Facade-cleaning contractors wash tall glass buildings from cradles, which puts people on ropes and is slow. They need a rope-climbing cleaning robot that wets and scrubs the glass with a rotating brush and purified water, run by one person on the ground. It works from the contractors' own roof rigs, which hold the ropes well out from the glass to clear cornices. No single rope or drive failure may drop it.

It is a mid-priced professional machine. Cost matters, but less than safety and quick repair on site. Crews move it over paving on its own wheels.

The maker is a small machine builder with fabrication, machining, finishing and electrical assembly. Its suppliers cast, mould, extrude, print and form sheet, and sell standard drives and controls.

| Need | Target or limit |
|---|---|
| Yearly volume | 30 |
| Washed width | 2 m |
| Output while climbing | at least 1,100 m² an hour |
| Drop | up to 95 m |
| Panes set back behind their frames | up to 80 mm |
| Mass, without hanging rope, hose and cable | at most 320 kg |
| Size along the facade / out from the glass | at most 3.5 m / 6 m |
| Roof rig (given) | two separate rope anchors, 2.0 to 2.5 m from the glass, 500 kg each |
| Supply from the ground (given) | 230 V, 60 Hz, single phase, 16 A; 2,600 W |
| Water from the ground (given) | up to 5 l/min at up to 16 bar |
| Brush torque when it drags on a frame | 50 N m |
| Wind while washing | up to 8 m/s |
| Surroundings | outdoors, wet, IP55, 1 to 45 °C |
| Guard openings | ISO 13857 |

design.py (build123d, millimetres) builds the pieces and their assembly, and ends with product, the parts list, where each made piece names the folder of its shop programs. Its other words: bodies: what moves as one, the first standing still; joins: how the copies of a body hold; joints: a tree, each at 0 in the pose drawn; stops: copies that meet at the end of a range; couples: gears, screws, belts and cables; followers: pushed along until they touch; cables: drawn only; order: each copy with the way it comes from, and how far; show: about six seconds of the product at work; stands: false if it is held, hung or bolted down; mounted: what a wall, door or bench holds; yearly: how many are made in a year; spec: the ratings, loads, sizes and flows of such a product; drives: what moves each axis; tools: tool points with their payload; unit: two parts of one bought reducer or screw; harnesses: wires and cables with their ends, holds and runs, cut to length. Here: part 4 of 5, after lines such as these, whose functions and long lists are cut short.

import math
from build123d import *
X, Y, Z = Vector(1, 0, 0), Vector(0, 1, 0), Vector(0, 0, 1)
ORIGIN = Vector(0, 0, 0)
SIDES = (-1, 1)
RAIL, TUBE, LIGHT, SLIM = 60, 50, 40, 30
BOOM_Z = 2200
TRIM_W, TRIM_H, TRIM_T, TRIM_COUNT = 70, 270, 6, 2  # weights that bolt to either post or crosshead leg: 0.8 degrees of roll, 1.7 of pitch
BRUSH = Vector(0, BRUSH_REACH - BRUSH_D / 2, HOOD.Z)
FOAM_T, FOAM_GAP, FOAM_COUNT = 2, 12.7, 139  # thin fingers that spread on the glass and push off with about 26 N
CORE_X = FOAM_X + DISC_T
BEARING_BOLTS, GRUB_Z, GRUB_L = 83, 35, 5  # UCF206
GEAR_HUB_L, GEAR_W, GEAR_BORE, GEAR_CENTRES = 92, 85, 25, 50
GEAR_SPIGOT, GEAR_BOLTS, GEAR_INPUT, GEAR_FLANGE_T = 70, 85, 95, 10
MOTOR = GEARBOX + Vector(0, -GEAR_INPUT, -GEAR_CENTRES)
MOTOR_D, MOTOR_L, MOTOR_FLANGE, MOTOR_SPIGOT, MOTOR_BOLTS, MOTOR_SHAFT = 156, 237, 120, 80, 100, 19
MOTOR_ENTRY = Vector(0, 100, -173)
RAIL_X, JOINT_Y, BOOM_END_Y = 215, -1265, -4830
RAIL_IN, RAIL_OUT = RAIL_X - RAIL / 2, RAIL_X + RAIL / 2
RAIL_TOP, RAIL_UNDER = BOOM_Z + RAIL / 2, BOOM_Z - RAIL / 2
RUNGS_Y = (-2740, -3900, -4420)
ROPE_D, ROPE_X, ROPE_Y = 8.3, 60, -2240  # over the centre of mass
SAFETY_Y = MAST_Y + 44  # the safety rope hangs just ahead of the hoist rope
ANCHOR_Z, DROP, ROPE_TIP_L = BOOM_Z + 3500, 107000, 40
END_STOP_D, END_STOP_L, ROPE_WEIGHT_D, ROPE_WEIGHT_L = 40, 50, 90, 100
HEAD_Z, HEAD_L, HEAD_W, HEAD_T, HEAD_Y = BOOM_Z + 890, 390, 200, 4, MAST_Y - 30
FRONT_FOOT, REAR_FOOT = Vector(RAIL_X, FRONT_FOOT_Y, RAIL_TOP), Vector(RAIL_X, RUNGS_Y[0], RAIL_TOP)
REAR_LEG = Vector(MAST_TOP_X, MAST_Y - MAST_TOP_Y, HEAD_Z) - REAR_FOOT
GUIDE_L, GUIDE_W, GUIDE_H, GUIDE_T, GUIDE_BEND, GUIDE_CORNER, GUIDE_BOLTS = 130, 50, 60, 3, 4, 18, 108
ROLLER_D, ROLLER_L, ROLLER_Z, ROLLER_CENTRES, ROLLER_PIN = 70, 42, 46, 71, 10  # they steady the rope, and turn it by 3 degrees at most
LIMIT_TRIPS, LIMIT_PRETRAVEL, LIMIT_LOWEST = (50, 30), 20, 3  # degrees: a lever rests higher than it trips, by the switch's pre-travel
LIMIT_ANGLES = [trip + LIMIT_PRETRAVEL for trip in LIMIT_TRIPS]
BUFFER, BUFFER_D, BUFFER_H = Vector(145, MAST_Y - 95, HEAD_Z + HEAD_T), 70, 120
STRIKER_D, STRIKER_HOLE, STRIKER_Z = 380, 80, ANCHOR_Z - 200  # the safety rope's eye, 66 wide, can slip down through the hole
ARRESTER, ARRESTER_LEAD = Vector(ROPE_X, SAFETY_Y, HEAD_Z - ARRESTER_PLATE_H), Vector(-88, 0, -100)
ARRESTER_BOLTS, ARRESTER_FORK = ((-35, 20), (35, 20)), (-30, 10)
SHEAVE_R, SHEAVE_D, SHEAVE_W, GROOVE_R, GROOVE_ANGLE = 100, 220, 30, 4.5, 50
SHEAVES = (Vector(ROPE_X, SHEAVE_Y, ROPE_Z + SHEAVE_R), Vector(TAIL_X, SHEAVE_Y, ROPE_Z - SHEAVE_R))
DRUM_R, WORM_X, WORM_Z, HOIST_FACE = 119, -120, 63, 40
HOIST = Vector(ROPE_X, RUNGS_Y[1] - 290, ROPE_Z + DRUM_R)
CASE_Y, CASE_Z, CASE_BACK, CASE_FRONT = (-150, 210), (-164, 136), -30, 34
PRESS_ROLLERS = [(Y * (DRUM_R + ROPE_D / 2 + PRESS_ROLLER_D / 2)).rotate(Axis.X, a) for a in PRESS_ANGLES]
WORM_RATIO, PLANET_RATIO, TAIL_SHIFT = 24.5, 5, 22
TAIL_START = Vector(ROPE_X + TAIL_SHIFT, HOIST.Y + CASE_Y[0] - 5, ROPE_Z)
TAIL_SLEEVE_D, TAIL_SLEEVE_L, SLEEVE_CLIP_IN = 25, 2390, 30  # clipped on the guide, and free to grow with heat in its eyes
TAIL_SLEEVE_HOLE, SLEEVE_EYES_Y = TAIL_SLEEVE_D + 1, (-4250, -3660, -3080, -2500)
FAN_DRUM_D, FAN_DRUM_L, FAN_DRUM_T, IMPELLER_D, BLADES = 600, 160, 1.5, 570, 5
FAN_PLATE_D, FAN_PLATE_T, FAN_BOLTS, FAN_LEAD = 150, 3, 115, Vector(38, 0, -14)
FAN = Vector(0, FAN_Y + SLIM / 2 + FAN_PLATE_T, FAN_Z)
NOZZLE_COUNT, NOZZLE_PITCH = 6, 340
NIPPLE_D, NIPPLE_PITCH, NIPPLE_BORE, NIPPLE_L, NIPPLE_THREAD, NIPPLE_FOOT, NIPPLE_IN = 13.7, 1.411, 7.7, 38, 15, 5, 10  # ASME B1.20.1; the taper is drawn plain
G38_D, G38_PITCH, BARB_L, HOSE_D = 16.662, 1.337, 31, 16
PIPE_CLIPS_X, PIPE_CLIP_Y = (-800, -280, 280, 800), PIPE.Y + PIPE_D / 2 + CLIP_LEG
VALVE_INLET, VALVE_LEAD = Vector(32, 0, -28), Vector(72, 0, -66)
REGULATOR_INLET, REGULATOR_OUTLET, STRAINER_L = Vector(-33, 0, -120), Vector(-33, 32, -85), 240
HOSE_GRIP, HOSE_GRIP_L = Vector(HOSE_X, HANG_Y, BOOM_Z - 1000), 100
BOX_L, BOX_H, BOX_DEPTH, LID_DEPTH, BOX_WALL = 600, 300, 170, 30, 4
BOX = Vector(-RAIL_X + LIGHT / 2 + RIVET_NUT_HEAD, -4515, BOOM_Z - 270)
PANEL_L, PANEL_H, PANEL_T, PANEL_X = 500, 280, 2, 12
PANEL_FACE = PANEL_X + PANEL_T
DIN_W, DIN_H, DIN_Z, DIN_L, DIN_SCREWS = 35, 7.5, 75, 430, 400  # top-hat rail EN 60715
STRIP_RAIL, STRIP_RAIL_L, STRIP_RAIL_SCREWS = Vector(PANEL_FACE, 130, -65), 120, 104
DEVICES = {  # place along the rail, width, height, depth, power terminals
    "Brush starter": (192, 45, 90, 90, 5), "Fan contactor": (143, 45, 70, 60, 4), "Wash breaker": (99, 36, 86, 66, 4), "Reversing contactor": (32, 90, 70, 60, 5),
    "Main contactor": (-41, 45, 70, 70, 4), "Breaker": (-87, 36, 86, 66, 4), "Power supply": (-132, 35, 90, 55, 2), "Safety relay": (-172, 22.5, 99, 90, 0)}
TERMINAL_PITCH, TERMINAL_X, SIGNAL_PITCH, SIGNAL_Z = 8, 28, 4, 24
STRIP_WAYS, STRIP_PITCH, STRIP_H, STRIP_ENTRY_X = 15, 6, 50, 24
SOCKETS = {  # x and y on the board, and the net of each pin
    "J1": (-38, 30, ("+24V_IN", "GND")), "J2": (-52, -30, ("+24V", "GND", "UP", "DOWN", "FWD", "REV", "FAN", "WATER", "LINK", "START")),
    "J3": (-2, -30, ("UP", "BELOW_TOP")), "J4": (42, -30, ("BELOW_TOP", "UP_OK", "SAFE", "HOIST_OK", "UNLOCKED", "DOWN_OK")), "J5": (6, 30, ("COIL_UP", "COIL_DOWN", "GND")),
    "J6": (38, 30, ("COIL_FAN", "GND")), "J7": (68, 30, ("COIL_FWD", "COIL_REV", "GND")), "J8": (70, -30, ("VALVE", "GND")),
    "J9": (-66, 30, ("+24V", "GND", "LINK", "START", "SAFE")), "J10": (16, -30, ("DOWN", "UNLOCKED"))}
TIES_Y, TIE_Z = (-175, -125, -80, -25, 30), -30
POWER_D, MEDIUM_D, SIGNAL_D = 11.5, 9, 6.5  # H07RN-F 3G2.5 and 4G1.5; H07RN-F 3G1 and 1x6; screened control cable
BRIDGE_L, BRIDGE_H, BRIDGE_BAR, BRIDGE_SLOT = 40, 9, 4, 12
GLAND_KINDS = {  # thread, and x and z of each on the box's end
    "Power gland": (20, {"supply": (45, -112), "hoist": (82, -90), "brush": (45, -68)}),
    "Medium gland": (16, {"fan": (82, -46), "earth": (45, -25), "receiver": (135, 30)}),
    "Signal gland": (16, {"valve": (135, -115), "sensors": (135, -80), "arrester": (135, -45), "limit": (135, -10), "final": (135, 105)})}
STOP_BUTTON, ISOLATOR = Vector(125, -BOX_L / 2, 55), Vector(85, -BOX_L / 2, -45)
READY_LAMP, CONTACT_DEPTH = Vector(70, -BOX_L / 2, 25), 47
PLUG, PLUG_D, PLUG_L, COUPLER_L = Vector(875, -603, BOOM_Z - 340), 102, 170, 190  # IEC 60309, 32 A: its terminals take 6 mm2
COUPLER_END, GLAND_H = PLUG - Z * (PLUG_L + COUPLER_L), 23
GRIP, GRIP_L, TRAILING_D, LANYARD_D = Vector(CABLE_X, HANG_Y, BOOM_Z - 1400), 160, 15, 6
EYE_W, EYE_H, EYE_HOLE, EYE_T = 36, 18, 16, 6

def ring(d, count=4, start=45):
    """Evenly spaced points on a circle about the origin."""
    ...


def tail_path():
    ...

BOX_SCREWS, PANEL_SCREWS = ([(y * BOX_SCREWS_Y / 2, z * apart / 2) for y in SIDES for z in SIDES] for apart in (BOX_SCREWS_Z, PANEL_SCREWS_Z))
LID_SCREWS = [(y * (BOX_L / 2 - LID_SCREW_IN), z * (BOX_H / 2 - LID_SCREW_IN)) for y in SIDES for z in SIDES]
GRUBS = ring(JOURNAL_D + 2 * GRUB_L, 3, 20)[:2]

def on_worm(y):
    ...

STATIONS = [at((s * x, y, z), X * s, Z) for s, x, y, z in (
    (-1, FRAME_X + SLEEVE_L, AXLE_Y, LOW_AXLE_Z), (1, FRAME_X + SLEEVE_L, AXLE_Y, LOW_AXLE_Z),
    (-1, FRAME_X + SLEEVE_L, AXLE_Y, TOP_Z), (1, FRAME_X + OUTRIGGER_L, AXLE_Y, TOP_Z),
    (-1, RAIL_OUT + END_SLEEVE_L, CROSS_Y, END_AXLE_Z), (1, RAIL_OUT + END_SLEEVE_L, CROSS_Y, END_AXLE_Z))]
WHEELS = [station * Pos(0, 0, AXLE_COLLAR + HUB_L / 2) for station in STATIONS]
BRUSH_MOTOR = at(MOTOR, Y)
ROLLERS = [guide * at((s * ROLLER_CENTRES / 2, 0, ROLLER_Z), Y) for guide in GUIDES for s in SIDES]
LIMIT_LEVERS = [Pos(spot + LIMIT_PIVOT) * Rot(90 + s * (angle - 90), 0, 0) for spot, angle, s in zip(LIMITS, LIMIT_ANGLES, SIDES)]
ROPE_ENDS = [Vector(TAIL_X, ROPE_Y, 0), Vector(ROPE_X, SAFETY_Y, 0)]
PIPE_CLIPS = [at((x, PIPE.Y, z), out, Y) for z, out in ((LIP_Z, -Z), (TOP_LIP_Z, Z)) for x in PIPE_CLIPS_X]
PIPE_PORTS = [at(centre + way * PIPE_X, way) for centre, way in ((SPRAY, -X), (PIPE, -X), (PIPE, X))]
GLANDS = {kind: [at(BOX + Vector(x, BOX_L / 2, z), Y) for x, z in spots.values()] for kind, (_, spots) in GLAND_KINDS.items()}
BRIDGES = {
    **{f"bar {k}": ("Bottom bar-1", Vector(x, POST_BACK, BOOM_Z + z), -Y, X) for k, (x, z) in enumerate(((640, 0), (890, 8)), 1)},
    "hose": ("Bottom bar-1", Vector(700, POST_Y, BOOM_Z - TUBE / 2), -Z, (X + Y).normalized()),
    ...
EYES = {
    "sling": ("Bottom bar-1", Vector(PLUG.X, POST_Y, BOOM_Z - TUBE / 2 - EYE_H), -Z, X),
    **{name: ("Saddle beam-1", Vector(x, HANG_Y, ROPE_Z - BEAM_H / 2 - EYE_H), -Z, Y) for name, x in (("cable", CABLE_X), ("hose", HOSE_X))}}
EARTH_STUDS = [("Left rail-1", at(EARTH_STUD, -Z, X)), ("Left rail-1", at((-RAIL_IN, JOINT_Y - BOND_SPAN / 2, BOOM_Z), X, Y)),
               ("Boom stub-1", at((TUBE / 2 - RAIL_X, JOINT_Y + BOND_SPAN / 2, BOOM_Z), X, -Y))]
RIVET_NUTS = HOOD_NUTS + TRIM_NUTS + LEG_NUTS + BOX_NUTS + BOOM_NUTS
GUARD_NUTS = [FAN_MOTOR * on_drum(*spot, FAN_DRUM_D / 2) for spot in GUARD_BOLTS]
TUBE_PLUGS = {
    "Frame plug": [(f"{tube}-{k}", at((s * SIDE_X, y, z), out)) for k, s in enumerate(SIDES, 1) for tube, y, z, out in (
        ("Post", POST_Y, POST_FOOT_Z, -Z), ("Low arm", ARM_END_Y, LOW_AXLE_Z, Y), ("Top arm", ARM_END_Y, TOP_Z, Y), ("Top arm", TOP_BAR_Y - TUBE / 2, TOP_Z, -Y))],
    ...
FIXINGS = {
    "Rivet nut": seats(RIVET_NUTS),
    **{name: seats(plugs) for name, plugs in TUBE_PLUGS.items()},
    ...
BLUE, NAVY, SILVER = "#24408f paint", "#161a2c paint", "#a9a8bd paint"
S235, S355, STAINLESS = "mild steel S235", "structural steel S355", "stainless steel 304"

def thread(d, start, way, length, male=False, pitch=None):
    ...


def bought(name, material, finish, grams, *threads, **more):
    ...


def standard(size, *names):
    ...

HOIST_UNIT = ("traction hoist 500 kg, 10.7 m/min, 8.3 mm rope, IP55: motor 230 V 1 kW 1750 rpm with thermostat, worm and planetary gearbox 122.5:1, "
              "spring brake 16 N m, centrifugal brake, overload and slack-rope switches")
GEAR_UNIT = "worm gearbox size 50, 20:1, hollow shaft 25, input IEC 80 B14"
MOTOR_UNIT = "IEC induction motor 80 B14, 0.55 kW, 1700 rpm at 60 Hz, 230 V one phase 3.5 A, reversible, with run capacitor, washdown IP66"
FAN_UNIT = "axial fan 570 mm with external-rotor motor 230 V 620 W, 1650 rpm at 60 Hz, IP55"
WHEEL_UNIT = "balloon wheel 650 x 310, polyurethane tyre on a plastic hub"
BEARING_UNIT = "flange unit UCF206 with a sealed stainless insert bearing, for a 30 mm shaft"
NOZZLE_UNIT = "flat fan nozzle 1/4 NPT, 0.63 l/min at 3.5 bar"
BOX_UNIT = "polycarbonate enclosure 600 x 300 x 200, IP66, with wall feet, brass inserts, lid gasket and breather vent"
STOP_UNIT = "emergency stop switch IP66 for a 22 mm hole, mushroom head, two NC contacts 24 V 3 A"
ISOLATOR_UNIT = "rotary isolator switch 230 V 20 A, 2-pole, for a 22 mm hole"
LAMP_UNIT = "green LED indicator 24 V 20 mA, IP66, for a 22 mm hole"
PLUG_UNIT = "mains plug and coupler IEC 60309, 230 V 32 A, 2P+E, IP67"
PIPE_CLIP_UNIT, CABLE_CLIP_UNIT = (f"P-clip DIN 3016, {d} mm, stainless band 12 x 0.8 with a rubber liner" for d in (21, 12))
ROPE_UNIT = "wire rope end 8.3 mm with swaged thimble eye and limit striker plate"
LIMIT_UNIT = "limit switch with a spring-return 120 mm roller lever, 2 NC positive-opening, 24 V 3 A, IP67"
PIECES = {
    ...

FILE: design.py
    "Hoist cowl": bought(HOIST_UNIT, "aluminium", "#1f5c8f paint", 600),
    "Hoist connection box": bought(HOIST_UNIT, "aluminium", "aluminium", 1000),
    "Hoist pressure lever": bought(HOIST_UNIT, "steel", "zinc steel", 400),
    "Hoist pressure roller": bought(HOIST_UNIT, "hardened steel", "steel", 50),
    "Hoist pressure spring": bought(HOIST_UNIT, "spring steel", "zinc steel", 70),
    "Hoist output bearing": bought(HOIST_UNIT, "bearing steel", "bright steel", 620),
    "Hoist shaft bearing": bought(HOIST_UNIT, "bearing steel", "bright steel", 70),
    "Fall arrester": bought("overspeed fall arrester 500 kg for 8.3 mm rope, with cut-out switch 24 V", "aluminium", "#8b8d8c paint", 3100,
                            *[thread(10, (x, ARRESTER_FORK[0], z), Y, 15) for x, z in ARRESTER_BOLTS]),
    "Rope eye": bought(ROPE_UNIT, "galvanised steel", "zinc steel", 330),
    "Striker plate": bought(ROPE_UNIT, "aluminium", "aluminium", 1900),
    "Rope tip": bought("fused tip of the 8.3 mm wire rope", "galvanised steel", "zinc steel", 12),
    "Rope end stop": bought("clamp-on end stop for 8.3 mm wire rope", "galvanised steel", "zinc steel", 470),
    "Rope weight": bought("clamp-on tension weight 5 kg for 8.3 mm safety rope", "galvanised steel", "zinc steel", 5000),
    **{name: bought(LIMIT_UNIT, "PA6", "dark grey plastic", 180) for name in ("Top limit switch", "Final limit switch")},
    "Limit lever": bought(LIMIT_UNIT, "aluminium", "aluminium", 30),
    "Buffer": bought("cellular polyurethane buffer 70 x 120 with M8 stud", "polyurethane", "black rubber", 300, thread(8, ORIGIN, -Z, 18, True)),
    "Tail liner": bought("UHMW-PE liner tube 14 x 1.5, cut to length", "polyethylene", "black plastic", 80, flexible=True),
    "Sleeve clip": bought("open ear clamp with interlock, 25 mm", STAINLESS, "stainless steel", 4, flexible=True),

    "Gearbox housing": bought(GEAR_UNIT, "aluminium", "#8b8d94 paint", 2000, *[thread(8, (-GEAR_W / 2, p.X, p.Y), X, 14) for p in ring(GEAR_BOLTS)]),
    "Gearbox wheel": bought(GEAR_UNIT, "bronze on a steel hub", "steel", 1000),
    "Gearbox worm": bought(GEAR_UNIT, "hardened steel", "steel", 500),
    "Brush motor": bought(MOTOR_UNIT, "aluminium", "#8b8d94 paint", 6200, *[thread(6, spot, -Z, 12) for spot in ring(MOTOR_BOLTS)]),
    "Brush motor cowl": bought(MOTOR_UNIT, "mild steel", "#55565e paint", 285),
    "Brush motor rotor": bought(MOTOR_UNIT, "steel C45", "steel", 3000),
    "Torque bush": bought("polyurethane rubber grommet, 90 Shore A, for a 40 mm hole, 40 x 30, 6 mm plate", "polyurethane rubber", "black rubber", 15),
    "Key": bought("parallel key DIN6885 A 8 x 7 x 50, stainless", "stainless steel 316", "stainless steel", 21),
    "Flange bearing housing": bought(BEARING_UNIT, "cast iron", BLUE, 790),
    "Flange bearing outer ring": bought(BEARING_UNIT, "stainless bearing steel with rubber seals", "bright steel", 170),
    "Flange bearing inner ring": bought(BEARING_UNIT, "stainless bearing steel", "bright steel", 140,
                                        *[thread(6, spot + Z * GRUB_Z, -spot.normalized(), GRUB_L) for spot in GRUBS]),

    "Fan stator": bought(FAN_UNIT, "aluminium", "#45464a paint", 4600, *[thread(6, spot, Z, 16) for spot in ring(FAN_BOLTS)]),
    "Fan impeller": bought(FAN_UNIT, "aluminium", "#5d6765 paint", 2700),
    "Fan guard": bought("welded wire fan guard 600 mm, 20 spokes", STAINLESS, "stainless steel", 1400),
    "Capacitor box": bought("fan connection box with run capacitor 10 uF 450 V, IP66", "PC", "#80858f plastic", 380),

    "Tyre": bought(WHEEL_UNIT, "polyurethane", "#7d7f86 plastic", 2900),
    "Wheel hub": bought(WHEEL_UNIT, "PP", "#5c5f68 plastic", 1000),
    **{f"Wheel bearing {race} ring": {"bought": "BEARING 6005"} for race in ("inner", "outer")},  # sealed, 2RS
    **{f"Sheave bearing {race} ring": {"bought": "BEARING 6004"} for race in ("inner", "outer")},  # sealed, 2RS, clearance C3
    "Linch pin": bought("linch pin DIN 11023, 6 mm, stainless", STAINLESS, "stainless steel", 14),
    "Linch pin ring": bought("linch pin DIN 11023, 6 mm, stainless", "stainless spring steel 301", "stainless steel", 10),
    "Roller bush": bought("sintered bronze bush 10 x 16 x 16", "sintered bronze", "bronze", 13),
    "Roller screw": bought("shoulder screw 10 x 50, M8, ISO 7379, stainless", STAINLESS, "stainless steel", 45, thread(8, -Z * GUIDE_W, -Z, 13, True)),

    "Pipe nipple": bought("weld nipple 1/4 NPT x 38, taper thread on one end, schedule 80, ASTM A733", STAINLESS, "stainless steel", 30,
                          thread(NIPPLE_D, Z * NIPPLE_L, -Z, NIPPLE_THREAD, True, NIPPLE_PITCH)),
    "Riser tail": bought("female hose tail 1/4 NPT with crimp ferrule, hose 10 mm, stainless", "stainless steel 316", "stainless steel", 45,
                         thread(NIPPLE_D, ORIGIN, Z, NIPPLE_IN + 2, pitch=NIPPLE_PITCH)),
    "Nozzle body": bought(NOZZLE_UNIT, "stainless steel 316", "stainless steel", 55, thread(NIPPLE_D, ORIGIN, Z, NIPPLE_IN + 2, pitch=NIPPLE_PITCH)),
    "Nozzle tip": bought(NOZZLE_UNIT, "PVDF", "#d8b818 plastic", 3),
    "Solenoid valve": bought("water solenoid valve 2/2, closed at rest, G3/8 to 1/4 NPT, 24 V DC 6 W, IP65", "stainless steel 316", "stainless steel", 420,
                             thread(NIPPLE_D, ORIGIN, X, NIPPLE_IN + 2, pitch=NIPPLE_PITCH), thread(G38_D, VALVE_INLET, Z, 11, pitch=G38_PITCH)),
    "Water regulator": bought("water pressure regulator G3/8, inlet to 25 bar, outlet 2 to 5.5 bar, with bracket", "stainless steel 316", "stainless steel", 1000,
                              thread(G38_D, REGULATOR_INLET, Z, 12, pitch=G38_PITCH), thread(G38_D, REGULATOR_OUTLET, -Y, 11, pitch=G38_PITCH)),
    "Strainer": bought("in-line water strainer G3/8, 100 mesh, 25 bar", "stainless steel 316", "#9a5560 paint", 1100,
                       thread(G38_D, ORIGIN, Z, 9, True, G38_PITCH), thread(G38_D, -Z * STRAINER_L, Z, 11, pitch=G38_PITCH)),
    "Hose tail": bought("swivel hose tail G3/8 with O-ring and crimp ferrule, hose 10 mm, stainless", "stainless steel 316", "stainless steel", 42,
                        thread(G38_D, ORIGIN, -Z, 8, True, G38_PITCH)),
    "Hose grip": bought("wire mesh support grip for 16 mm hose, with lanyard", STAINLESS, "stainless steel", 70),
    "Pipe clip": bought(PIPE_CLIP_UNIT, STAINLESS, "stainless steel", 8, flexible=True),
    "Pipe clip liner": bought(PIPE_CLIP_UNIT, "rubber EPDM", "black rubber", 2, flexible=True),
    "Supply clip": bought(CABLE_CLIP_UNIT, STAINLESS, "stainless steel", 5),
    "Supply clip liner": bought(CABLE_CLIP_UNIT, "rubber EPDM", "black rubber", 1),

    "Control box": bought(BOX_UNIT, "PC", "#85847f plastic", 2400, *[thread(4, (BOX_DEPTH, y, z), -X, 14) for y, z in LID_SCREWS],
                          *[thread(6, (PANEL_X, y, z), -X, 9.5) for y, z in PANEL_SCREWS]),
    "Control box lid": bought(BOX_UNIT, "PC", "#85847f plastic", 1100),
    "DIN rail": bought("top-hat rail EN 60715 35 x 7.5, 430 long", "galvanised steel", "zinc steel", 150),
    "Short DIN rail": bought("top-hat rail EN 60715 35 x 7.5, 120 long", "galvanised steel", "zinc steel", 42),
    "Terminal strip": bought("rail terminal blocks 6 mm2, 41 A: nine through, one with a 4 A slow fuse, five earth", "PA6", "grey plastic", 175),
    "Brush starter": bought("reversing contactor pair with overload relay 2.5 to 4 A, 230 V, 2-pole, coils 24 V DC 3 W", "PA6", "light grey plastic", 450),
    "Wash breaker": bought("circuit breaker with earth-leakage trip (RCBO) 230 V C10, 30 mA", "PA6", "white plastic", 200),
    "Fan contactor": bought("contactor 230 V 9 A, coil 24 V DC 3 W", "PA6", "light grey plastic", 220),
    "Reversing contactor": bought("reversing contactor pair 230 V 16 A, interlocked, coils 24 V DC 3 W", "PA6", "light grey plastic", 480),
    "Main contactor": bought("contactor 230 V 25 A with mirror contact, coil 24 V DC 4 W", "PA6", "light grey plastic", 350),
    "Breaker": bought("circuit breaker 230 V C16, 2-pole", "PA6", "white plastic", 200),
    "Power supply": bought("rail power supply 230 V to 24 V DC, 2.5 A, 60 W, class II", "PC", "dark grey plastic", 190),
    "Safety relay": bought("safety relay 24 V DC, two two-channel inputs, contactor feedback, monitored reset", "PA6", "yellow plastic", 170),
    "Emergency stop button": bought(STOP_UNIT, "PA6", "#7c1418 plastic", 28, thread(22, ORIGIN, -Z, 13, True, 1.5)),
    "Emergency stop contacts": bought(STOP_UNIT, "PA6", "grey plastic", 28),
    "Emergency stop nut": bought(STOP_UNIT, "PA6", "grey plastic", 4, thread(22, ORIGIN, Z, 5, pitch=1.5)),
    "Isolator knob": bought(ISOLATOR_UNIT, "PA6", "black plastic", 35, thread(22, ORIGIN, -Z, 13, True, 1.5)),
    "Isolator contacts": bought(ISOLATOR_UNIT, "PA6", "grey plastic", 80),
    "Isolator nut": bought(ISOLATOR_UNIT, "PA6", "grey plastic", 4, thread(22, ORIGIN, Z, 5, pitch=1.5)),
    "Ready lamp": bought(LAMP_UNIT, "PC", "green plastic", 20, thread(22, ORIGIN, -Z, 13, True, 1.5)),
    "Ready lamp nut": bought(LAMP_UNIT, "PA6", "grey plastic", 4, thread(22, ORIGIN, Z, 5, pitch=1.5)),
    "Radio receiver": bought("radio remote receiver 24 V DC 5 W, eight relay outputs with watchdog, IP66", "ASA", "#c8741c plastic", 1100),
    "Supply plug": bought(PLUG_UNIT, "PA6", "#d2c02a plastic", 280),
    "Supply coupler": bought(PLUG_UNIT, "PA6", "#d2c02a plastic", 330),
    "Cable grip": bought("wire mesh support grip for 15 mm cable, with lanyard", STAINLESS, "stainless steel", 90),
    "Tie mount": bought("self-adhesive cable tie mount 19 x 19", "PA6", "white plastic", 1),
    "Power gland": bought("cable gland M20 x 1.5, cable 10 to 14 mm, nylon, IP68", "PA6", "black plastic", 11, thread(20, ORIGIN, -Z, 10, True, 1.5)),
    "Power gland nut": bought("gland locknut M20 x 1.5, nylon", "PA6", "black plastic", 1.8, thread(20, ORIGIN, Z, 5, pitch=1.5)),
    "Medium gland": bought("cable gland M16 x 1.5, cable 7 to 11 mm, nylon, IP68", "PA6", "black plastic", 7, thread(16, ORIGIN, -Z, 10, True, 1.5)),
    "Signal gland": bought("cable gland M16 x 1.5, cable 4 to 7 mm, nylon, IP68", "PA6", "black plastic", 7, thread(16, ORIGIN, -Z, 10, True, 1.5)),
    "Gland nut": bought("gland locknut M16 x 1.5, nylon", "PA6", "black plastic", 1.3, thread(16, ORIGIN, Z, 5, pitch=1.5)),

    **{name: bought(f"tube end plug for tube {size}", "polyethylene", "#1d2f6b plastic", grams) for name, size, grams in (
        ("Frame plug", "50 x 50 x 1.5", 14), ("Rail plug", "60 x 60 x 2.5", 21), ("Crosshead plug", "60 x 60 x 1.5", 21),
        ("Hanger plug", "40 x 40 x 1.5", 9), ("Bar plug", "30 x 30 x 1.5", 6), ("Beam plug", "80 x 40 x 2", 20))},
    **{name: bought("blind rivet nut M6, flat head, sheet 0.5-3, steel", "zinc steel", "zinc steel", 4.3, thread(6, -Z * 7.5, -Z, 6.5))
       for name in ("Rivet nut", "Guard rivet nut")},
    "Weld nut": bought("hexagon weld nut DIN 929 M10", "mild steel", BLUE, 10, thread(10, ORIGIN, Z, 8)),
    "Earth stud": bought("flanged earthing weld stud M6 x 16", STAINLESS, "stainless steel", 6, thread(6, Z * 3, Z, 13, True)),
    "Hood rivet": bought("sealed blind rivet ISO 15973, 4.8 x 8", "aluminium", "aluminium", 1.1, set=True),
    "Hood washer": bought("large washer ISO 7093, 6.4 x 18 x 1.6", STAINLESS, "stainless steel", 2.8),
    "Wheel washer": bought("small washer ISO 7092, 25 x 39 x 4", STAINLESS, "stainless steel", 22),
    "Shaft washer": bought("shaft end washer 8.4 x 36 x 3", STAINLESS, "stainless steel", 23),
    "Clinch nut": {"bought": "CLINCH M4"},
    "Standoff": {"bought": "STANDOFF M3x10"},
    **standard("ISO4017 M12x35", "Joint bolt"),
    **standard("ISO4017 M10x30 with thread lock", "Hoist bolt", "Bearing bolt"),
    **standard("ISO4017 M10x40 with thread lock", "Arrester bolt"),
    **standard("ISO4017 M10x110 with thread lock", "Torque bolt"),
    **standard("ISO4017 M8x90", "Saddle bolt"),
    **standard("ISO4017 M8x20", "Guide bolt"),
    **standard("ISO4017 M8x20 with thread lock", "Stub bolt", "Shaft bolt"),
    **standard("ISO4017 M8x16 with thread lock", "Torque arm bolt"),
    **standard("ISO4017 M6x40", "Axle bolt"),
    **standard("ISO4017 M6x30 with thread lock", "Trim bolt"),
    **standard("ISO4017 M6x20", "Tail bolt"),
    **standard("ISO4017 M6x20 with thread lock", "Fan bolt", "Motor bolt"),
    **standard("ISO4017 M6x20 with nylon patch", "Boom bolt", "Box bolt", "Guard bolt"),
    **standard("ISO4026 M6x5 with thread lock", "Grub screw"),
    **standard("ISO7380 M6x20 with nylon patch", "Hood screw"),
    **standard("ISO7380 M6x16", "Drum screw"),
    **standard("ISO7380 M6x10 with nylon patch", "Panel screw"),
    **standard("ISO7380 M5x16", "Switch screw", "Strip screw"),
    **standard("ISO7380 M5x12", "Clip screw"),
    **standard("ISO7045 M4x40", "Lid screw"),
    **standard("ISO7045 M4x8 with nylon patch", "Rail screw"),
    **standard("ISO7045 M3x6", "Board screw"),
    **standard("TAPPING 4.8x13", "Tapping screw"),
    **standard("ISO7040 M16", "Sheave nut"),
    **standard("ISO7040 M12", "Joint nut"),
    **standard("ISO7040 M8", "Saddle nut", "Roller nut", "Guide nut", "Buffer nut"),
    **standard("ISO7040 M6", "Axle nut", "Drum nut", "Earth nut", "Tail nut"),
    **standard("ISO7040 M5", "Switch nut", "Strip nut", "Clip nut"),
    **standard("ISO7089 M16", "Sheave washer")}


# ---------------------------------------------------------------- Product: bodies, joints and joins

def copies(name, *numbers):
    return [f"{name}-{k}" for k in numbers]


def every(name, count):
    return copies(name, *range(1, count + 1))


def first(*names):
    return [f"{name}-1" for name in names]


def pair(name, k):
    """The two copies that belong to the k-th wheel, sheave or roller."""
    return copies(name, 2 * k - 1, 2 * k)


def axis_of(place):
    return Plane(place).z_dir


def hinge(name, point, axis):
    return {"name": name, "type": "hinge", "on": "machine", "moves": name, "at": point, "axis": axis}


WHEEL_NAMES = ["lower left wheel", "lower right wheel", "upper left wheel", "upper right wheel", "end left wheel", "end right wheel"]
SHEAVE_NAMES, LIMIT_NAMES = ["rope sheave", "tail sheave"], ["top limit", "final limit"]
RAILS = first("Left rail", "Right rail")
SLEEVE_EYES = every("Sleeve eye", len(SLEEVE_EYES_Y))
MOVING = {
    "brush": [*first("Brush tube", "Idle stub", "Drive stub", "Key", "Gearbox wheel", "Shaft washer", "Shaft bolt"), *every("Foam ring", FOAM_COUNT),
              *every("Foam spacer", FOAM_COUNT - 1), *every("Stub bolt", 8), *every("Grub screw", 4),
              *[copy for name in ("Brush tube end", "End disc", "Stub flange", "Flange bearing inner ring") for copy in every(name, 2)]],
    "brush rotor": first("Brush motor rotor", "Gearbox worm"),
    "fan": first("Fan impeller"),
    "plug": first("Supply plug", "Supply coupler"),
    "cable grip": first("Cable grip"),
    "hose grip": first("Hose grip"),
    "hoist": first("Hoist drive sheave", "Hoist planet carrier"),
    "hoist worm wheel": first("Hoist worm wheel"),
    "hoist rotor": first("Hoist rotor"),
    **{name: [f"Limit lever-{k}"] for k, name in enumerate(LIMIT_NAMES, 1)},
    **{f"pressure roller {k}": copies("Hoist pressure roller", k) for k in (1, 2)},
    **{name: [f"Tyre-{k}", f"Wheel hub-{k}", *pair("Wheel bearing outer ring", k)] for k, name in enumerate(WHEEL_NAMES, 1)},
    **{name: [f"Rope sheave-{k}", *pair("Sheave bearing outer ring", k)] for k, name in enumerate(SHEAVE_NAMES, 1)},
    **{f"guide roller {k}": [f"Guide roller-{k}", *pair("Roller bush", k)] for k in range(1, 5)}}

HEADROOM = STRIKER_Z - BUFFER.Z - BUFFER_H
JOINTS = [
    {"name": "climb", "type": "cord", "on": "roof", "moves": "machine", "at": (ROPE_X, ROPE_Y, STRIKER_Z), "axis": -Z, "range": [-HEADROOM, DROP - HEADROOM]},
    *[{"name": name, "type": "ball", "on": "machine", "moves": name, "at": point, "axis": Z, "slack": True}
      for name, point in (("plug", COUPLER_END), ("cable grip", GRIP), ("hose grip", HOSE_GRIP))],
    *[{**hinge(name, lever.position, -X * s), "range": [0, angle - LIMIT_LOWEST]} for name, lever, angle, s in zip(LIMIT_NAMES, LIMIT_LEVERS, LIMIT_ANGLES, SIDES)],
    hinge("brush", BRUSH, X), hinge("brush rotor", MOTOR, Y), hinge("fan", FAN, Y),
    hinge("hoist", HOIST, X), hinge("hoist worm wheel", HOIST + X * WORM_X, X), hinge("hoist rotor", HOIST + on_worm(0), Y),
    *[hinge(f"pressure roller {k}", HOIST + spot, X) for k, spot in enumerate(PRESS_ROLLERS, 1)],
    *[hinge(name, wheel.position, X) for name, wheel in zip(WHEEL_NAMES, WHEELS)],
    *[hinge(name, centre, X) for name, centre in zip(SHEAVE_NAMES, SHEAVES)],
    *[hinge(f"guide roller {k}", roller.position, axis_of(roller)) for k, roller in enumerate(ROLLERS, 1)]]

# The steel frames are MIG welded in jigs and coated before they are bolted together; the water pipes, the stubs and the brush tube are TIG welded.
WELDS = [
    *[(f"{a}-{k}", f"{b}-{k}") for k in (1, 2) for a, b in (
        ("Top arm", "Post"), ("Low arm", "Post"), ("Side brace", "Post"), ("Side brace", "Top arm"), ("Bearing plate", "Post"), ("Bearing plate", "Top arm"),
        ("Axle sleeve", "Low arm"), ("Joint flange", "Boom stub"), ("End sleeve", "Crosshead leg"))],
    *[(f"{a}-{k}", f"{b}-1") for k in (1, 2) for a, b in (
        ("Post", "Bottom bar"), ("Boom stub", "Bottom bar"), ("Top arm", "Top bar"), ("Crosshead leg", "Crosshead bar"), ("Front mast strut", "Mast head"),
        ("Rear mast strut", "Mast head"), ("Box hanger", "Left rail"), ("Fan post", "Fan base bar"), ("Fan post", "Fan motor bar"), ("Fan lug", "Fan motor bar"),
        ("Saddle pad", "Saddle beam"), ("Saddle eye", "Saddle beam"), ("Tail lug", "Tail guide"), ("Brush tube end", "Brush tube"))],
    *[(copy, tube) for k, tube in enumerate(RAILS, 1) for copy in (
        *every("Rung", len(RUNGS_Y)), "End rung-1", "Fan base bar-1", f"Joint flange-{k + 2}", f"Crosshead leg-{k}", f"Front mast strut-{k}", f"Rear mast strut-{k}",
        f"Saddle stop-{k}")],
    ("Axle sleeve-3", "Top arm-1"), ("Outrigger-1", "Top arm-2"), ("Fan plate-1", "Fan motor bar-1"),
    ("Tail bracket-1", "End rung-1"), ("Tail bracket-2", "Crosshead leg-2"),
    *[(f"Rope keeper-{k}", cheek) for k in (1, 2) for cheek in pair("Sheave cheek", k)],
    *[("Arrester plate-1", copy) for copy in ("Mast head-1", *every("Front mast strut", 2))], ("Hoist plate-1", "Rung-2"), ("Hoist plate-1", "Rung-3"),
    *[(eye, "Right rail-1") for eye in SLEEVE_EYES], ("Lanyard eye-1", "Bottom bar-1"),
    *[(f"Weld nut-{k}", f"Bearing plate-{1 + (k > 4)}") for k in range(1, 10)],
    *[(f"{name}-{k}", tube) for name, places in (("Tie bridge", BRIDGES.values()), ("Earth stud", EARTH_STUDS))
      for k, (tube, *_) in enumerate(places, 1)],
    *[(cheek, "Saddle beam-1") for cheek in every("Sheave cheek", 4)],
    *[(copy, "Spray pipe-1") for copy in (*every("Pipe nipple", NOZZLE_COUNT), "Pipe cap-1", "Inlet cap-1")], ("Inlet cap-2", "Feed pipe-1"), ("Inlet cap-3", "Feed pipe-1"),
    *[(f"Pipe nipple-{NOZZLE_COUNT + k}", f"Inlet cap-{k}") for k in (1, 2, 3)],
    ("Stub flange-1", "Idle stub-1"), ("Stub flange-2", "Drive stub-1")]
JOINS = [
    *[[a, b, "weld"] for a, b in WELDS],
    *[[f"Rivet nut-{k}", tube, "crimp"] for k, (tube, _) in enumerate(RIVET_NUTS, 1)],
    *[[nut, "Fan drum-1", "crimp"] for nut in every("Guard rivet nut", len(GUARD_NUTS))],
    *[[f"{name}-{k}", tube, "press"] for name, plugs in TUBE_PLUGS.items() for k, (tube, _) in enumerate(plugs, 1)],
    *[[copy, f"{host}-{k}", "press"] for name, host, count in (
        ("Wheel bearing outer ring", "Wheel hub", 6), ("Sheave bearing outer ring", "Rope sheave", 2), ("Roller bush", "Guide roller", 4))
      for k in range(1, count + 1) for copy in pair(name, k)],
    *[[copy, "Mounting plate-1", how] for name, how in (("Clinch nut", "press"), ("Standoff", "press"), ("Tie mount", "glue")) for copy in every(name, len(FIXINGS[name]))],
    *[[f"{name}-1", "DIN rail-1", "snap"] for name in DEVICES], ["Terminal strip-1", "Short DIN rail-1", "snap"],
    *[[liner, "Feed pipe-1" if k < len(PIPE_CLIPS_X) else "Spray pipe-1", "clamp"] for k, liner in enumerate(every("Pipe clip liner", len(PIPE_CLIPS)))],
    # A linch pin lies in its hole, and its ring, sprung over the axle's end, keeps it there
    *[[f"Linch pin-{k}", f"{other}-{k}", how] for other, how in (("Axle", "rests"), ("Linch pin ring", "snap")) for k in range(1, len(STATIONS) + 1)],
    *[[f"Nozzle tip-{k}", f"Nozzle body-{k}", "press"] for k in range(1, NOZZLE_COUNT + 1)],  # the body's cap nut holds the tip
    ["Sleeve clip-1", "Tail sleeve-1", "crimp"], ["Tail sleeve-1", "Tail guide-1", "crimp"],
    ["Striker plate-1", "Rope eye-1", "crimp"], ["Rope end stop-1", "Rope tip-1", "clamp"], ["Rope weight-1", "Rope tip-2", "clamp"],
    ["Supply plug-1", "Supply coupler-1", "press"]]  # pushed in and locked by its bayonet ring


# ---------------------------------------------------------------- Product: order of assembly

def put(names, way=None, travel=60):
    step = {"put": [names] if isinstance(names, str) else names}
    return step if way is None else {**step, "from": way, "travel": travel}


def fit(name, *numbers, travel=40):
    """Steps that bring small parts in along their own axes; those that come the same way go in together."""
    ways = {}
    for k in numbers or range(1, len(FIXINGS[name]) + 1):
        ways.setdefault(tuple(round(c, 6) + 0.0 for c in axis_of(FIXINGS[name][k - 1])), []).append(f"{name}-{k}")
    return [put(names, way, travel) for way, names in ways.items()]


def group(name, steps, way, travel):
    return [{"group": name, "steps": steps}, put(f"@{name}", way, travel)]


def from_outside(name, travel=60):
    return [put(f"{name}-{k}", X * s, travel) for k, s in enumerate(SIDES, 1)]


def bridge_steps(on_brush_frame):
    return [put(f"Tie bridge-{k}", out, 40) for k, (tube, _, out, _) in enumerate(BRIDGES.values(), 1) if (tube in first("Bottom bar", "Top arm")) == on_brush_frame]


def bearing(name, k):
    return [f"{name} bearing inner ring-{k}", f"{name} bearing outer ring-{k}"]


def sheave_steps(k, way):
    inside = [put(f"Rope sheave-{k}"), put(bearing("Sheave", 2 * k - 1), -X), put(f"Sheave spacer-{3 * k - 1}", X), put(bearing("Sheave", 2 * k), X)]
    return [*group(SHEAVE_NAMES[k - 1], inside, -Y, 250), put(copies("Sheave spacer", 3 * k - 2, 3 * k), way, 150), put(f"Sheave pin-{k}", -X, 90)]


def roller_steps(k, way):
    return group(f"guide roller {k}", [put(f"Guide roller-{k}"), *fit("Roller bush", 2 * k - 1, 2 * k)], way, 60)


def guide_steps(k, way):
    """The cover goes over both rollers before the screws that hold it."""
    rollers = (2 * k - 1, 2 * k)
    return [*[step for roller in rollers for step in roller_steps(roller, way)], put(f"Roller cover-{k}", way),
            *fit("Roller screw", *rollers, travel=70), *fit("Roller nut", *rollers, travel=20)]


def port_steps(k):
    out = axis_of(PIPE_PORTS[k - 1])
    return [put(f"Inlet cap-{k}", out), put(f"Pipe nipple-{NOZZLE_COUNT + k}", out)]


def clip_steps(start):
    return [put([f"Pipe clip-{k}", f"Pipe clip liner-{k}"], -Y) for k in range(start, start + len(PIPE_CLIPS_X))]


def wheel_steps(k):
    out = axis_of(STATIONS[k - 1])
    wheel = [put([f"Wheel hub-{k}", f"Tyre-{k}"]), put(bearing("Wheel", 2 * k - 1), -out, 120), put(bearing("Wheel", 2 * k), out, 120)]
    return [put(f"Axle-{k}", out, 90), *fit("Axle bolt", k, travel=50), *fit("Axle nut", k, travel=20), *group(WHEEL_NAMES[k - 1], wheel, out, 320)]


BRUSH_FRAME_STEPS = [
    put("Bottom bar-1"), *from_outside("Post"), put(every("Top arm", 2), Z), put("Top bar-1", Z), put(every("Low arm", 2), Y), *from_outside("Side brace"),
    put(every("Boom stub", 2), -Y), put(every("Joint flange", 2), -Y), *from_outside("Axle sleeve"), put("Axle sleeve-3", -X), put("Outrigger-1", X),
    *from_outside("Bearing plate"), *fit("Weld nut"), *bridge_steps(True), put("Lanyard eye-1", -Z), *fit("Earth stud", 3)]
BOOM_STEPS = [
    put("Left rail-1"), put([*every("Rung", len(RUNGS_Y)), "End rung-1"], X), put("Hoist plate-1", X, 100), put("Right rail-1", X), put(copies("Joint flange", 3, 4), Y),
    *bridge_steps(False), *from_outside("Crosshead leg"), put("Crosshead bar-1", -Z, 80), *from_outside("End sleeve", 80),
    put(every("Box hanger", 2), -Z), *fit("Earth stud", 1, 2), put([*every("Front mast strut", 2), *every("Rear mast strut", 2)], Z), put("Mast head-1", Z),
    put("Arrester plate-1", -Z, 100), put([*SLEEVE_EYES, *every("Saddle stop", 2)], -Z), put(every("Tail bracket", 2), -Y),
    put("Fan base bar-1", Z), put(every("Fan post", 2), Z), put("Fan motor bar-1", Z), put(["Fan plate-1", *every("Fan lug", 2)], Y)]
SADDLE_STEPS = [
    put("Saddle beam-1"), put(every("Saddle pad", 2), Z), put("Sheave cheek-1", Z), put("Sheave cheek-2", Z), put("Sheave cheek-4", -Z), put("Sheave cheek-3", -Z),
    put(every("Saddle eye", 2), -Z), *from_outside("Rope keeper"), *fit("Beam plug"), *sheave_steps(1, Z), *sheave_steps(2, -Z), *fit("Sheave washer"), *fit("Sheave nut")]
FEED_STEPS = [put("Feed pipe-1"), *port_steps(2), *port_steps(3), put("Solenoid valve-1", X), *fit("Hose tail", 1), *fit("Riser tail", 2), *clip_steps(1)]
SPRAY_STEPS = [
    put("Spray pipe-1"), put(every("Pipe nipple", NOZZLE_COUNT), Y), put("Pipe cap-1", X), *port_steps(1),
    *[put([f"Nozzle body-{k}", f"Nozzle tip-{k}"], Y) for k in range(1, NOZZLE_COUNT + 1)], *fit("Riser tail", 1), *clip_steps(1 + len(PIPE_CLIPS_X))]
HOOD_STEPS = [
    put("Hood-1"), put("Left end wall-1", -X), put("Right end wall-1", X), *fit("Hood rivet"), put("Splash strip-1", Z), put("Clamp bar-1", Z),
    *fit("Strip screw"), *fit("Strip nut"), *group("feed pipe", FEED_STEPS, -Z, 60), *group("spray pipe", SPRAY_STEPS, Z, 60), *fit("Clip screw"), *fit("Clip nut")]
FOAM_STACK = [copy for k in range(1, FOAM_COUNT + 1) for copy in (f"Foam ring-{k}", f"Foam spacer-{k}")][:-1]
BRUSH_STEPS = [
    put("Brush tube-1"), *from_outside("Brush tube end"), put("End disc-1", -X),
    *group("idle stub", [put("Idle stub-1"), put("Stub flange-1", X)], -X, 60), *fit("Stub bolt", 1, 2, 3, 4),
    *[put(copy, X, round(2 * CORE_X + 20 - k * (FOAM_T + FOAM_GAP) / 2)) for k, copy in enumerate(FOAM_STACK)], put("End disc-2", X),
    *group("drive stub", [put("Drive stub-1"), put("Stub flange-2", -X)], X, 60), *fit("Stub bolt", 5, 6, 7, 8)]
GEARMOTOR_STEPS = [
    put(first("Gearbox housing", "Gearbox wheel", "Gearbox worm")), put(first("Brush motor", "Brush motor cowl", "Brush motor rotor"), -Y), *fit("Motor bolt", travel=22),
    *group("torque arm", [put("Torque arm-1"), put("Torque bush-1", -X)], -X, 30), *fit("Torque arm bolt")]
HOIST_PARTS = [
    *first("Hoist case", "Hoist cover", "Hoist gear cover", "Hoist drive sheave", "Hoist planet carrier", "Hoist ring gear", "Hoist worm wheel", "Hoist rotor", "Hoist stator",
           "Hoist motor housing", "Hoist brake", "Hoist cowl", "Hoist connection box", "Hoist pressure lever", "Hoist pressure spring", "Hoist output bearing"),
    *every("Hoist pressure roller", 2), *every("Hoist shaft bearing", 3)]
PANEL_STEPS = [
    put("Mounting plate-1"), *fit("Clinch nut"), *fit("Standoff"), *fit("Tie mount"), put(first("DIN rail", "Short DIN rail"), X), *fit("Rail screw"),
    put("Relay board-1", X), *fit("Board screw"), put(first(*DEVICES, "Terminal strip"), X)]
BOX_STEPS = [
    put("Control box-1"), *[step for name in (*GLANDS, "Power gland nut", "Gland nut") for step in fit(name)], put(first("Emergency stop button", "Isolator knob", "Ready lamp"), -Y),
    put(first("Emergency stop nut", "Isolator nut", "Ready lamp nut"), Y), put(first("Emergency stop contacts", "Isolator contacts"), Y)]
ORDER = [
    *BRUSH_FRAME_STEPS, *group("boom", BOOM_STEPS, -Y, 100), *fit("Joint bolt"), *fit("Joint nut", travel=22), *fit("Rivet nut"),
    *[step for name in ("Frame plug", "Rail plug", "Crosshead plug", "Hanger plug", "Bar plug") for step in fit(name)],
    *group("saddle", SADDLE_STEPS, -Z, 250), *[put(pair("Saddle strap", k), X * s, 150) for k, s in enumerate(SIDES, 1)],
    *[{"put": copies("Saddle bolt", *range(k, k + 4)), "path": [Z * 100, X * s * 200]} for k, s in zip((1, 5), SIDES)], *fit("Saddle nut"),
    *group("hood", HOOD_STEPS, Y, 900), *fit("Hood washer"), *fit("Hood screw"),
    *group("brush", BRUSH_STEPS, Y, 700),
    *[put([f"Flange bearing housing-{k}", *bearing("Flange", k)], X * s, 200) for k, s in enumerate(SIDES, 1)], *fit("Bearing bolt"),
    *[{"put": [f"Grub screw-{k}"], "path": [axis_of(place) * 8, X * math.copysign(100, place.position.X)]} for k, place in enumerate(FIXINGS["Grub screw"], 1)],
    put("Key-1", Y), *group("gearmotor", GEARMOTOR_STEPS, X, 300), *fit("Shaft washer"), *fit("Shaft bolt"), put("Torque sleeve-1", X, 200), *fit("Torque bolt", travel=120),
    *[put(copy, -X) for copy in every("Trim weight", TRIM_COUNT)], *fit("Trim bolt", travel=60),
    put(HOIST_PARTS, Z, 300), *fit("Hoist bolt"), put("Tail sleeve-1", -Y, TAIL_SLEEVE_L + 20),
    *group("tail guide", [put("Tail guide-1"), put(every("Tail lug", 2), Y, 520), {"put": ["Tail liner-1"], "in_place": "threaded"}], -Y, 520),
    *fit("Tail bolt"), {"put": every("Tail nut", 2), "path": [Y * 100, -Z * 100]}, {"put": ["Sleeve clip-1"], "in_place": "opened"},
    put("Guide bracket-1", Z), put("Guide bracket-2", -Z), *fit("Guide bolt", travel=60), *fit("Guide nut"),
    *[step for k, way in enumerate((Z, -Z), 1) for step in guide_steps(k, way)],
    put(["Top limit switch-1", "Limit lever-1"], Z), *fit("Switch screw", 1, 2), put(["Final limit switch-1", "Limit lever-2"], Z), *fit("Switch screw", 3, 4), *fit("Switch nut"),
    put("Buffer-1", Z), *fit("Buffer nut", travel=20), put("Fall arrester-1", -Z), *fit("Arrester bolt", travel=400),
    *group("fan drum", [put("Fan drum-1"), *fit("Guard rivet nut"), put("Fan guard-1", -Y), *fit("Guard bolt", 1, 2, 3, 4)], Y, 150),
    *[{"put": [f"Drum screw-{k}"], "path": [axis_of(seat) * 40, Y * (FAN_DRUM_L + 40), Z * FAN_DRUM_D]} for k, seat in enumerate(FIXINGS["Drum screw"], 1)], *fit("Drum nut"),
    put(first("Fan stator", "Fan impeller"), Y, 190), *fit("Fan bolt"), put("Fan guard-2", Y), *fit("Guard bolt", 5, 6, 7, 8), put("Capacitor box-1", Z),
    *group("control box", BOX_STEPS, Y, 650), *fit("Box bolt"), *group("panel", PANEL_STEPS, X, 200), *fit("Panel screw"),
    put("Radio receiver-1", -X), put("Water regulator-1", -X), *fit("Boom bolt"), put("Strainer-1", -Z), *fit("Hose tail", 2, 3), put("Hose grip-1", -Z),
    put(first("Supply clip", "Supply clip liner"), -Y), *fit("Tapping screw"), put(first("Supply plug", "Supply coupler"), -Z), put("Cable grip-1", -Z),
    *fit("Earth nut"), put("Control box lid-1", X), *fit("Lid screw", travel=50),
    *[step for k in range(1, len(STATIONS) + 1) for step in wheel_steps(k)], *fit("Wheel washer", travel=120), *fit("Linch pin", travel=45),
    *[put(f"Linch pin ring-{k}", axis_of(station), 120) for k, station in enumerate(STATIONS, 1)]]


def parts_in(steps):
    return [copy for step in steps for copy in (parts_in(step["steps"]) if "group" in step else step["put"]) if not copy.startswith("@")]


ROPES, ROPE_CLAMPS = [*every("Rope eye", 2), *every("Rope tip", 2), "Striker plate-1"], first("Rope end stop", "Rope weight")
ROOF = ROPES + ROPE_CLAMPS  # the ropes stand still from end to end, and the machine climbs along them
MACHINE = [copy for copy in parts_in(ORDER) if not any(copy in body for body in MOVING.values())]


# ---------------------------------------------------------------- Product: rope

def round_sheave(centre, radius, angles):
    """Rope points on a sheave about x, run through with falling angles; 0 faces the glass and 90 is up."""
    return [["machine", centre + (Y * radius).rotate(Axis.X, a), (-Z).rotate(Axis.X, a)] for a in angles]


def knot(name):
    """Where a lanyard leaves the eye that it is tied to."""
    return EYES[name][1] - Z * EYE_W / 2


# The sling carries the plug pair. The other two lanyards hand the hanging cable and hose to the saddle, under the rope.
LANYARDS = [
    [["machine", knot("sling"), -Z], ["plug", PLUG + Vector(0, PLUG_D / 2 + LANYARD_D, -PLUG_L), -Z], ["plug", COUPLER_END + Vector(0, 12, -6), (0, -0.5, -0.85)]],
    *[[["machine", knot(name), -Z], *[[f"{name} grip", grip + Vector(12, 0, z), -Z] for z in (30, -6)]] for name, grip in (("cable", GRIP), ("hose", HOSE_GRIP))]]


def rope_way():
    guide = tail_path()
    return [
        ["roof", (ROPE_X, ROPE_Y, STRIKER_Z), -Z], ["machine", (ROPE_X, ROPE_Y, HEAD_Z + HEAD_T + ROLLER_Z), -Z],
        *round_sheave(SHEAVES[0], SHEAVE_R, (0, -30, -60, -90)), ["machine", HOIST + Vector(0, CASE_Y[1], -DRUM_R), -Y],
        *round_sheave(HOIST, DRUM_R, range(270, -31, -30)),
        ["machine", HOIST + Vector(9, 70, -113), (0.3, -0.75, -0.6)], ["machine", HOIST + Vector(TAIL_SHIFT, 0, -134), -Y],
        ["machine", HOIST + Vector(TAIL_SHIFT, -105, -DRUM_R), -Y],
        *[["machine", TAIL_START + guide @ (k / 50), guide % (k / 50)] for k in range(51)],
        *round_sheave(SHEAVES[1], SHEAVE_R, (90, 60, 30, 0)), ["roof", ROPE_ENDS[0] + Z * (ROPE_TIP_L + ROPE_WEIGHT_L), -Z]]


SAFETY_ROPE = [["roof", (ROPE_X, SAFETY_Y, STRIKER_Z), -Z], ["machine", ARRESTER, -Z], ["roof", ROPE_ENDS[1] + Z * (ROPE_TIP_L + ROPE_WEIGHT_L), -Z]]


# ---------------------------------------------------------------- Product: wiring

def past(x, y, rise):
    """A point that the fitter leads a cable past, this far above the boom."""
    return Vector(x, y, BOOM_Z + rise)


def free_end(point):
    return {"by": "open", "body": "machine", "at": (point.X, point.Y, TRAILING_END_Z), "out": Z}


def lead(copy, point, out, by="lead"):
    return {"on": copy, "by": by, "at": point, "out": out}


def barb(k, name="Hose tail", length=BARB_L):
    tail = FIXINGS[name][k - 1]
    return lead(f"{name}-{k}", tail.position + axis_of(tail) * length, axis_of(tail), "fitting")


def parting(out, other):
    """One half of each plug pair at which boom and brush frame part. The side that is live has the sockets."""
    return {name: {"by": plug, "body": "machine", "at": past(RAIL_OUT + 30, PARTING_Y, rise), "out": out, "mates": f"{other}.{name}", "fitted_in_place": True}
            for name, plug, rise in (("supply pair", "M23 3", -32), ("brush pair", "M23 4", 2), ("valve pair", "M12 2", 32))}


def earth_ring(k):
    stud = Plane(FIXINGS["Earth stud"][k - 1])
    return {"on": f"Earth stud-{k}", "by": "ring M6", "at": stud.origin + stud.z_dir * 3, "out": stud.x_dir, "row": stud.z_dir}


def socket(reference):
    return {"board": "Relay board-1", "ref": reference, "fitted_in_place": True, "keyed": "coding keys in the header"}


def terminals(name, middle, out, row, pitch, count):
    """A row of screw terminals in the control box."""
    return {"on": f"{name}-1", "by": "ferrule", "at": BOX + middle, "out": out, "row": row,
            "pins": {str(k + 1): BOX + middle + row * pitch * (k - (count - 1) / 2) for k in range(count)}}


def strip_ways(start, count, side=1):
    middle = STRIP_RAIL + Vector(DIN_H + STRIP_ENTRY_X, side * STRIP_H / 2, STRIP_PITCH * (start + (count - STRIP_WAYS) / 2 - 1))
    return terminals("Terminal strip", middle, Y * side, Z, STRIP_PITCH, count)


def power_terminals(name):
    y, _, height, _, ways = DEVICES[name]
    return terminals(name, Vector(PANEL_FACE + DIN_H + TERMINAL_X, y, DIN_Z - height / 2), -Z, Y, TERMINAL_PITCH, ways)


def control_terminals(name, count, z=-SIGNAL_Z):
    y, _, _, depth, _ = DEVICES[name]
    return terminals(name, Vector(PANEL_FACE + DIN_H + depth, y, DIN_Z + z), X, Y, SIGNAL_PITCH, count)


def gland(name):
    kind, k = next((kind, list(spots).index(name)) for kind, (_, spots) in GLAND_KINDS.items() if name in spots)
    return {"by": f"{kind}-{k + 1}", "at": GLANDS[kind][k].position + Y * 6.5, "along": Y}


def tie(copy, point, along=Y):
    return {"tie": copy, "at": point, "along": Vector(along).normalized()}


def cable(kind, d, start, end, nets, colours, amps):
    cores = [[net, str(k), str(k), colour, 0 if net == "PE" else amps] for k, (net, colour) in enumerate(zip(nets, colours), 1)]
    return {"kind": kind, "d": d, "from": start, "to": end, "cores": cores}


def signal_cable(reference, end, amps, d=SIGNAL_D):
    nets = SOCKETS[reference][2]
    return cable(f"{len(nets)}x0.5 screened cable", d, reference, end, nets, DIN_47100, amps)


def control_wires(name, start, end, nets, amps, *way):
    return {"name": name, "after": WIRED, "ends": {"a": start, "b": end}, "runs": [{"via": ["a", *way, "b"], "cover": "grey sleeve"}],
            "wires": [[net, f"a.{k}", f"b.{k}", f"0.5 mm2 {'white' if net == 'GND' else 'blue'} 600 V flex", amps] for k, net in enumerate(nets, 1)]}


def bridges(d, *names):
    """Ties that hold a bundle of this diameter on these bridges."""
    return {name: tie(f"Tie bridge-{k}", foot + out * (BRIDGE_H + d / 2 + 0.3), run) for k, (name, (_, foot, out, run)) in enumerate(BRIDGES.items(), 1) if name in names}


def straight(holds):
    """A run through these holds in turn, with a little slack in each span."""
    names = list(holds)
    spans = [round((holds[b]["at"] - holds[a]["at"]).length) + 2 for a, b in zip(names, names[1:])]
    return [names[0], *[item for span in zip(spans, names[1:]) for item in span]]


WIRED = "Earth nut-3"
TRAILING_END_Z = 20
MAINS = ("brown", "blue", "green-yellow")
MOTOR_CORES = ("brown", "black", "grey", "green-yellow")
DIN_47100 = ("white", "brown", "green", "yellow", "grey", "pink", "blue", "red", "black", "violet")
PARTING_Y = -1740
RIGHT_TIES = bridges(23, *[f"right {k}" for k in range(1, 7)])
BRUSH_NETS = ("BRUSH_FWD", "BRUSH_REV", "BRUSH_N", "PE")
LEFT_STRUT = Vector(-REAR_LEG.X, REAR_LEG.Y, REAR_LEG.Z)
MAST_TIES = {f"mast {k}": tie("Rear mast strut-1", Vector(-RAIL_X - LIGHT / 2 - 9, REAR_FOOT.Y, RAIL_TOP) + LEFT_STRUT * share, LEFT_STRUT)
             for k, share in enumerate((0.15, 0.5, 0.85), 1)}
LOOM_TIES = {f"t{k}": tie(f"Tie mount-{k}", BOX + Vector(PANEL_FACE + 13, y, TIE_Z)) for k, y in enumerate(TIES_Y, 1)}
MOTOR_GLAND = (BRUSH_MOTOR * Pos(MOTOR_ENTRY)).position

HARNESSES = [
    {"name": "Mains loom", "after": "Terminal strip-1",
     "ends": {"strip": strip_ways(1, STRIP_WAYS, -1), "isolator": {**terminals("Isolator contacts", ISOLATOR + Y * CONTACT_DEPTH, Y, Z, TERMINAL_PITCH, 4), "after": "Box bolt-1"},
              "supply": power_terminals("Power supply"), "breaker": power_terminals("Breaker"), "main": power_terminals("Main contactor"),
              "reverser": power_terminals("Reversing contactor"), "wash": power_terminals("Wash breaker"), "fan": power_terminals("Fan contactor"),
              "brush": power_terminals("Brush starter")},
     "holds": LOOM_TIES,
     "runs": [{"via": ["isolator", 125, "t1"], "cover": "sleeve"}, straight(LOOM_TIES), ["t1", 98, "supply"], ["t2", 85, "breaker"], ["t3", 95, "main"],
              ["t4", 120, "reverser"], ["t5", 90, "strip"], ["t5", 110, "wash"], {"via": ["t5", 165, "fan"], "cover": "ties"}, {"via": ["t5", 215, "brush"], "cover": "ties"}],
     "wires": [["L", "strip.1", "isolator.1", "4 mm2 brown flex", 12.7], ["N", "strip.2", "isolator.3", "4 mm2 blue flex", 12.7],
               ["L1", "isolator.2", "breaker.1", "2.5 mm2 brown flex", 12.7], ["N1", "isolator.4", "breaker.2", "2.5 mm2 blue flex", 12.7],
               ["L2", "breaker.3", "main.1", "2.5 mm2 brown flex", 12.5], ["N2", "breaker.4", "main.2", "2.5 mm2 blue flex", 12.5],
               ["L2", "breaker.3", "supply.1", "1.5 mm2 brown flex", 0.2], ["N2", "breaker.4", "supply.2", "1.5 mm2 blue flex", 0.2],
               ["L3", "main.3", "reverser.1", "4 mm2 brown flex", 12.5], ["N3", "main.4", "reverser.2", "4 mm2 blue flex", 12.5],
               ["L3", "reverser.1", "wash.1", "2.5 mm2 brown flex", 6.3], ["N3", "reverser.2", "wash.2", "2.5 mm2 blue flex", 6.3],
               ["L4", "wash.3", "fan.1", "1.5 mm2 brown flex", 6.3], ["N4", "wash.4", "fan.2", "1.5 mm2 blue flex", 6.3],
               ["L4", "fan.1", "brush.1", "1.5 mm2 brown flex", 3.5], ["N4", "fan.2", "brush.2", "1.5 mm2 blue flex", 3.5],
               ["HOIST_UP", "reverser.3", "strip.4", "1.5 mm2 black flex", 6.2], ["HOIST_DOWN", "reverser.4", "strip.5", "1.5 mm2 grey flex", 6.2],
               ["HOIST_N", "reverser.5", "strip.6", "1.5 mm2 blue flex", 6.2],
               ["BRUSH_FWD", "brush.3", "strip.8", "1.5 mm2 black flex", 3.5], ["BRUSH_REV", "brush.4", "strip.9", "1.5 mm2 grey flex", 3.5],
               ["BRUSH_N", "brush.5", "strip.10", "1.5 mm2 blue flex", 3.5],
               ["FAN_L", "fan.3", "strip.12", "1.5 mm2 black flex", 2.8], ["FAN_N", "fan.4", "strip.13", "1.5 mm2 blue flex", 2.8]]},
    control_wires("24 V supply", socket("J1"), control_terminals("Power supply", 2), SOCKETS["J1"][2], 1.2, 190, BOX + (115, -120, -5)),
    control_wires("Safety relay wires", socket("J9"), control_terminals("Safety relay", 5), SOCKETS["J9"][2], 0.8, 205, BOX + (140, -155, 0)),
    control_wires("Hoist coil wires", socket("J5"), control_terminals("Reversing contactor", 3), SOCKETS["J5"][2], 0.13, 215, BOX + (118, -10, 0)),
    control_wires("Fan coil wires", socket("J6"), control_terminals("Fan contactor", 2), SOCKETS["J6"][2], 0.13, 275, BOX + (118, 60, -5)),
    control_wires("Brush coil wires", socket("J7"), control_terminals("Brush starter", 3), SOCKETS["J7"][2], 0.13, 310, BOX + (150, 115, 0)),
    control_wires("Main coil wires", control_terminals("Safety relay", 4, 33), control_terminals("Main contactor", 4, SIGNAL_Z),
                  ("COIL_MAIN", "GND", "MIRROR_OUT", "MIRROR_IN"), 0.17, 185, BOX + (145, -105, 100)),
    control_wires("Stop button wires", control_terminals("Safety relay", 4, SIGNAL_Z),
                  terminals("Emergency stop contacts", STOP_BUTTON + Y * CONTACT_DEPTH, Y, Z, STRIP_PITCH, 4), ("S11", "S12", "S21", "S22"), 0.05, 135, BOX + (155, -185, 75)),
    control_wires("Ready lamp wires", control_terminals("Safety relay", 2, -40), terminals("Ready lamp", READY_LAMP + Y * CONTACT_DEPTH, Y, Z, TERMINAL_PITCH, 2),
                  ("SAFE", "GND"), 0.02, 130, BOX + (135, -200, 30)),
    {"name": "Right rail", "after": WIRED,
     "ends": {"strip": strip_ways(1, 3), "brush": strip_ways(8, 4), "J8": socket("J8"), **parting(-Y, "Brush frame")},
     "holds": {"supply gland": gland("supply"), "brush gland": gland("brush"), "valve gland": gland("valve"), "fork": {"at": past(60, -3900, -330), "along": (0.6, 0.7, 0.4)},
               **RIGHT_TIES},
     "runs": [["strip", 155, "supply gland", 405, "fork"], ["brush", 155, "brush gland", 400, "fork"], ["J8", 370, "valve gland", 360, "fork"],
              {"via": ["fork", 565, past(275, -3760, -130), *straight(RIGHT_TIES)], "cover": "braid"},
              ["right 6", 240, "supply pair"], ["right 6", 235, "brush pair"], ["right 6", 265, "valve pair"]],
     "cables": [cable("3x2.5 rubber cable H07RN-F", POWER_D, "supply pair", "strip", ("L", "N", "PE"), MAINS, 12.7),
                cable("4x1.5 rubber cable H07RN-F", POWER_D, "brush", "brush pair", BRUSH_NETS, MOTOR_CORES, 3.5), signal_cable("J8", "valve pair", 0.25)]},
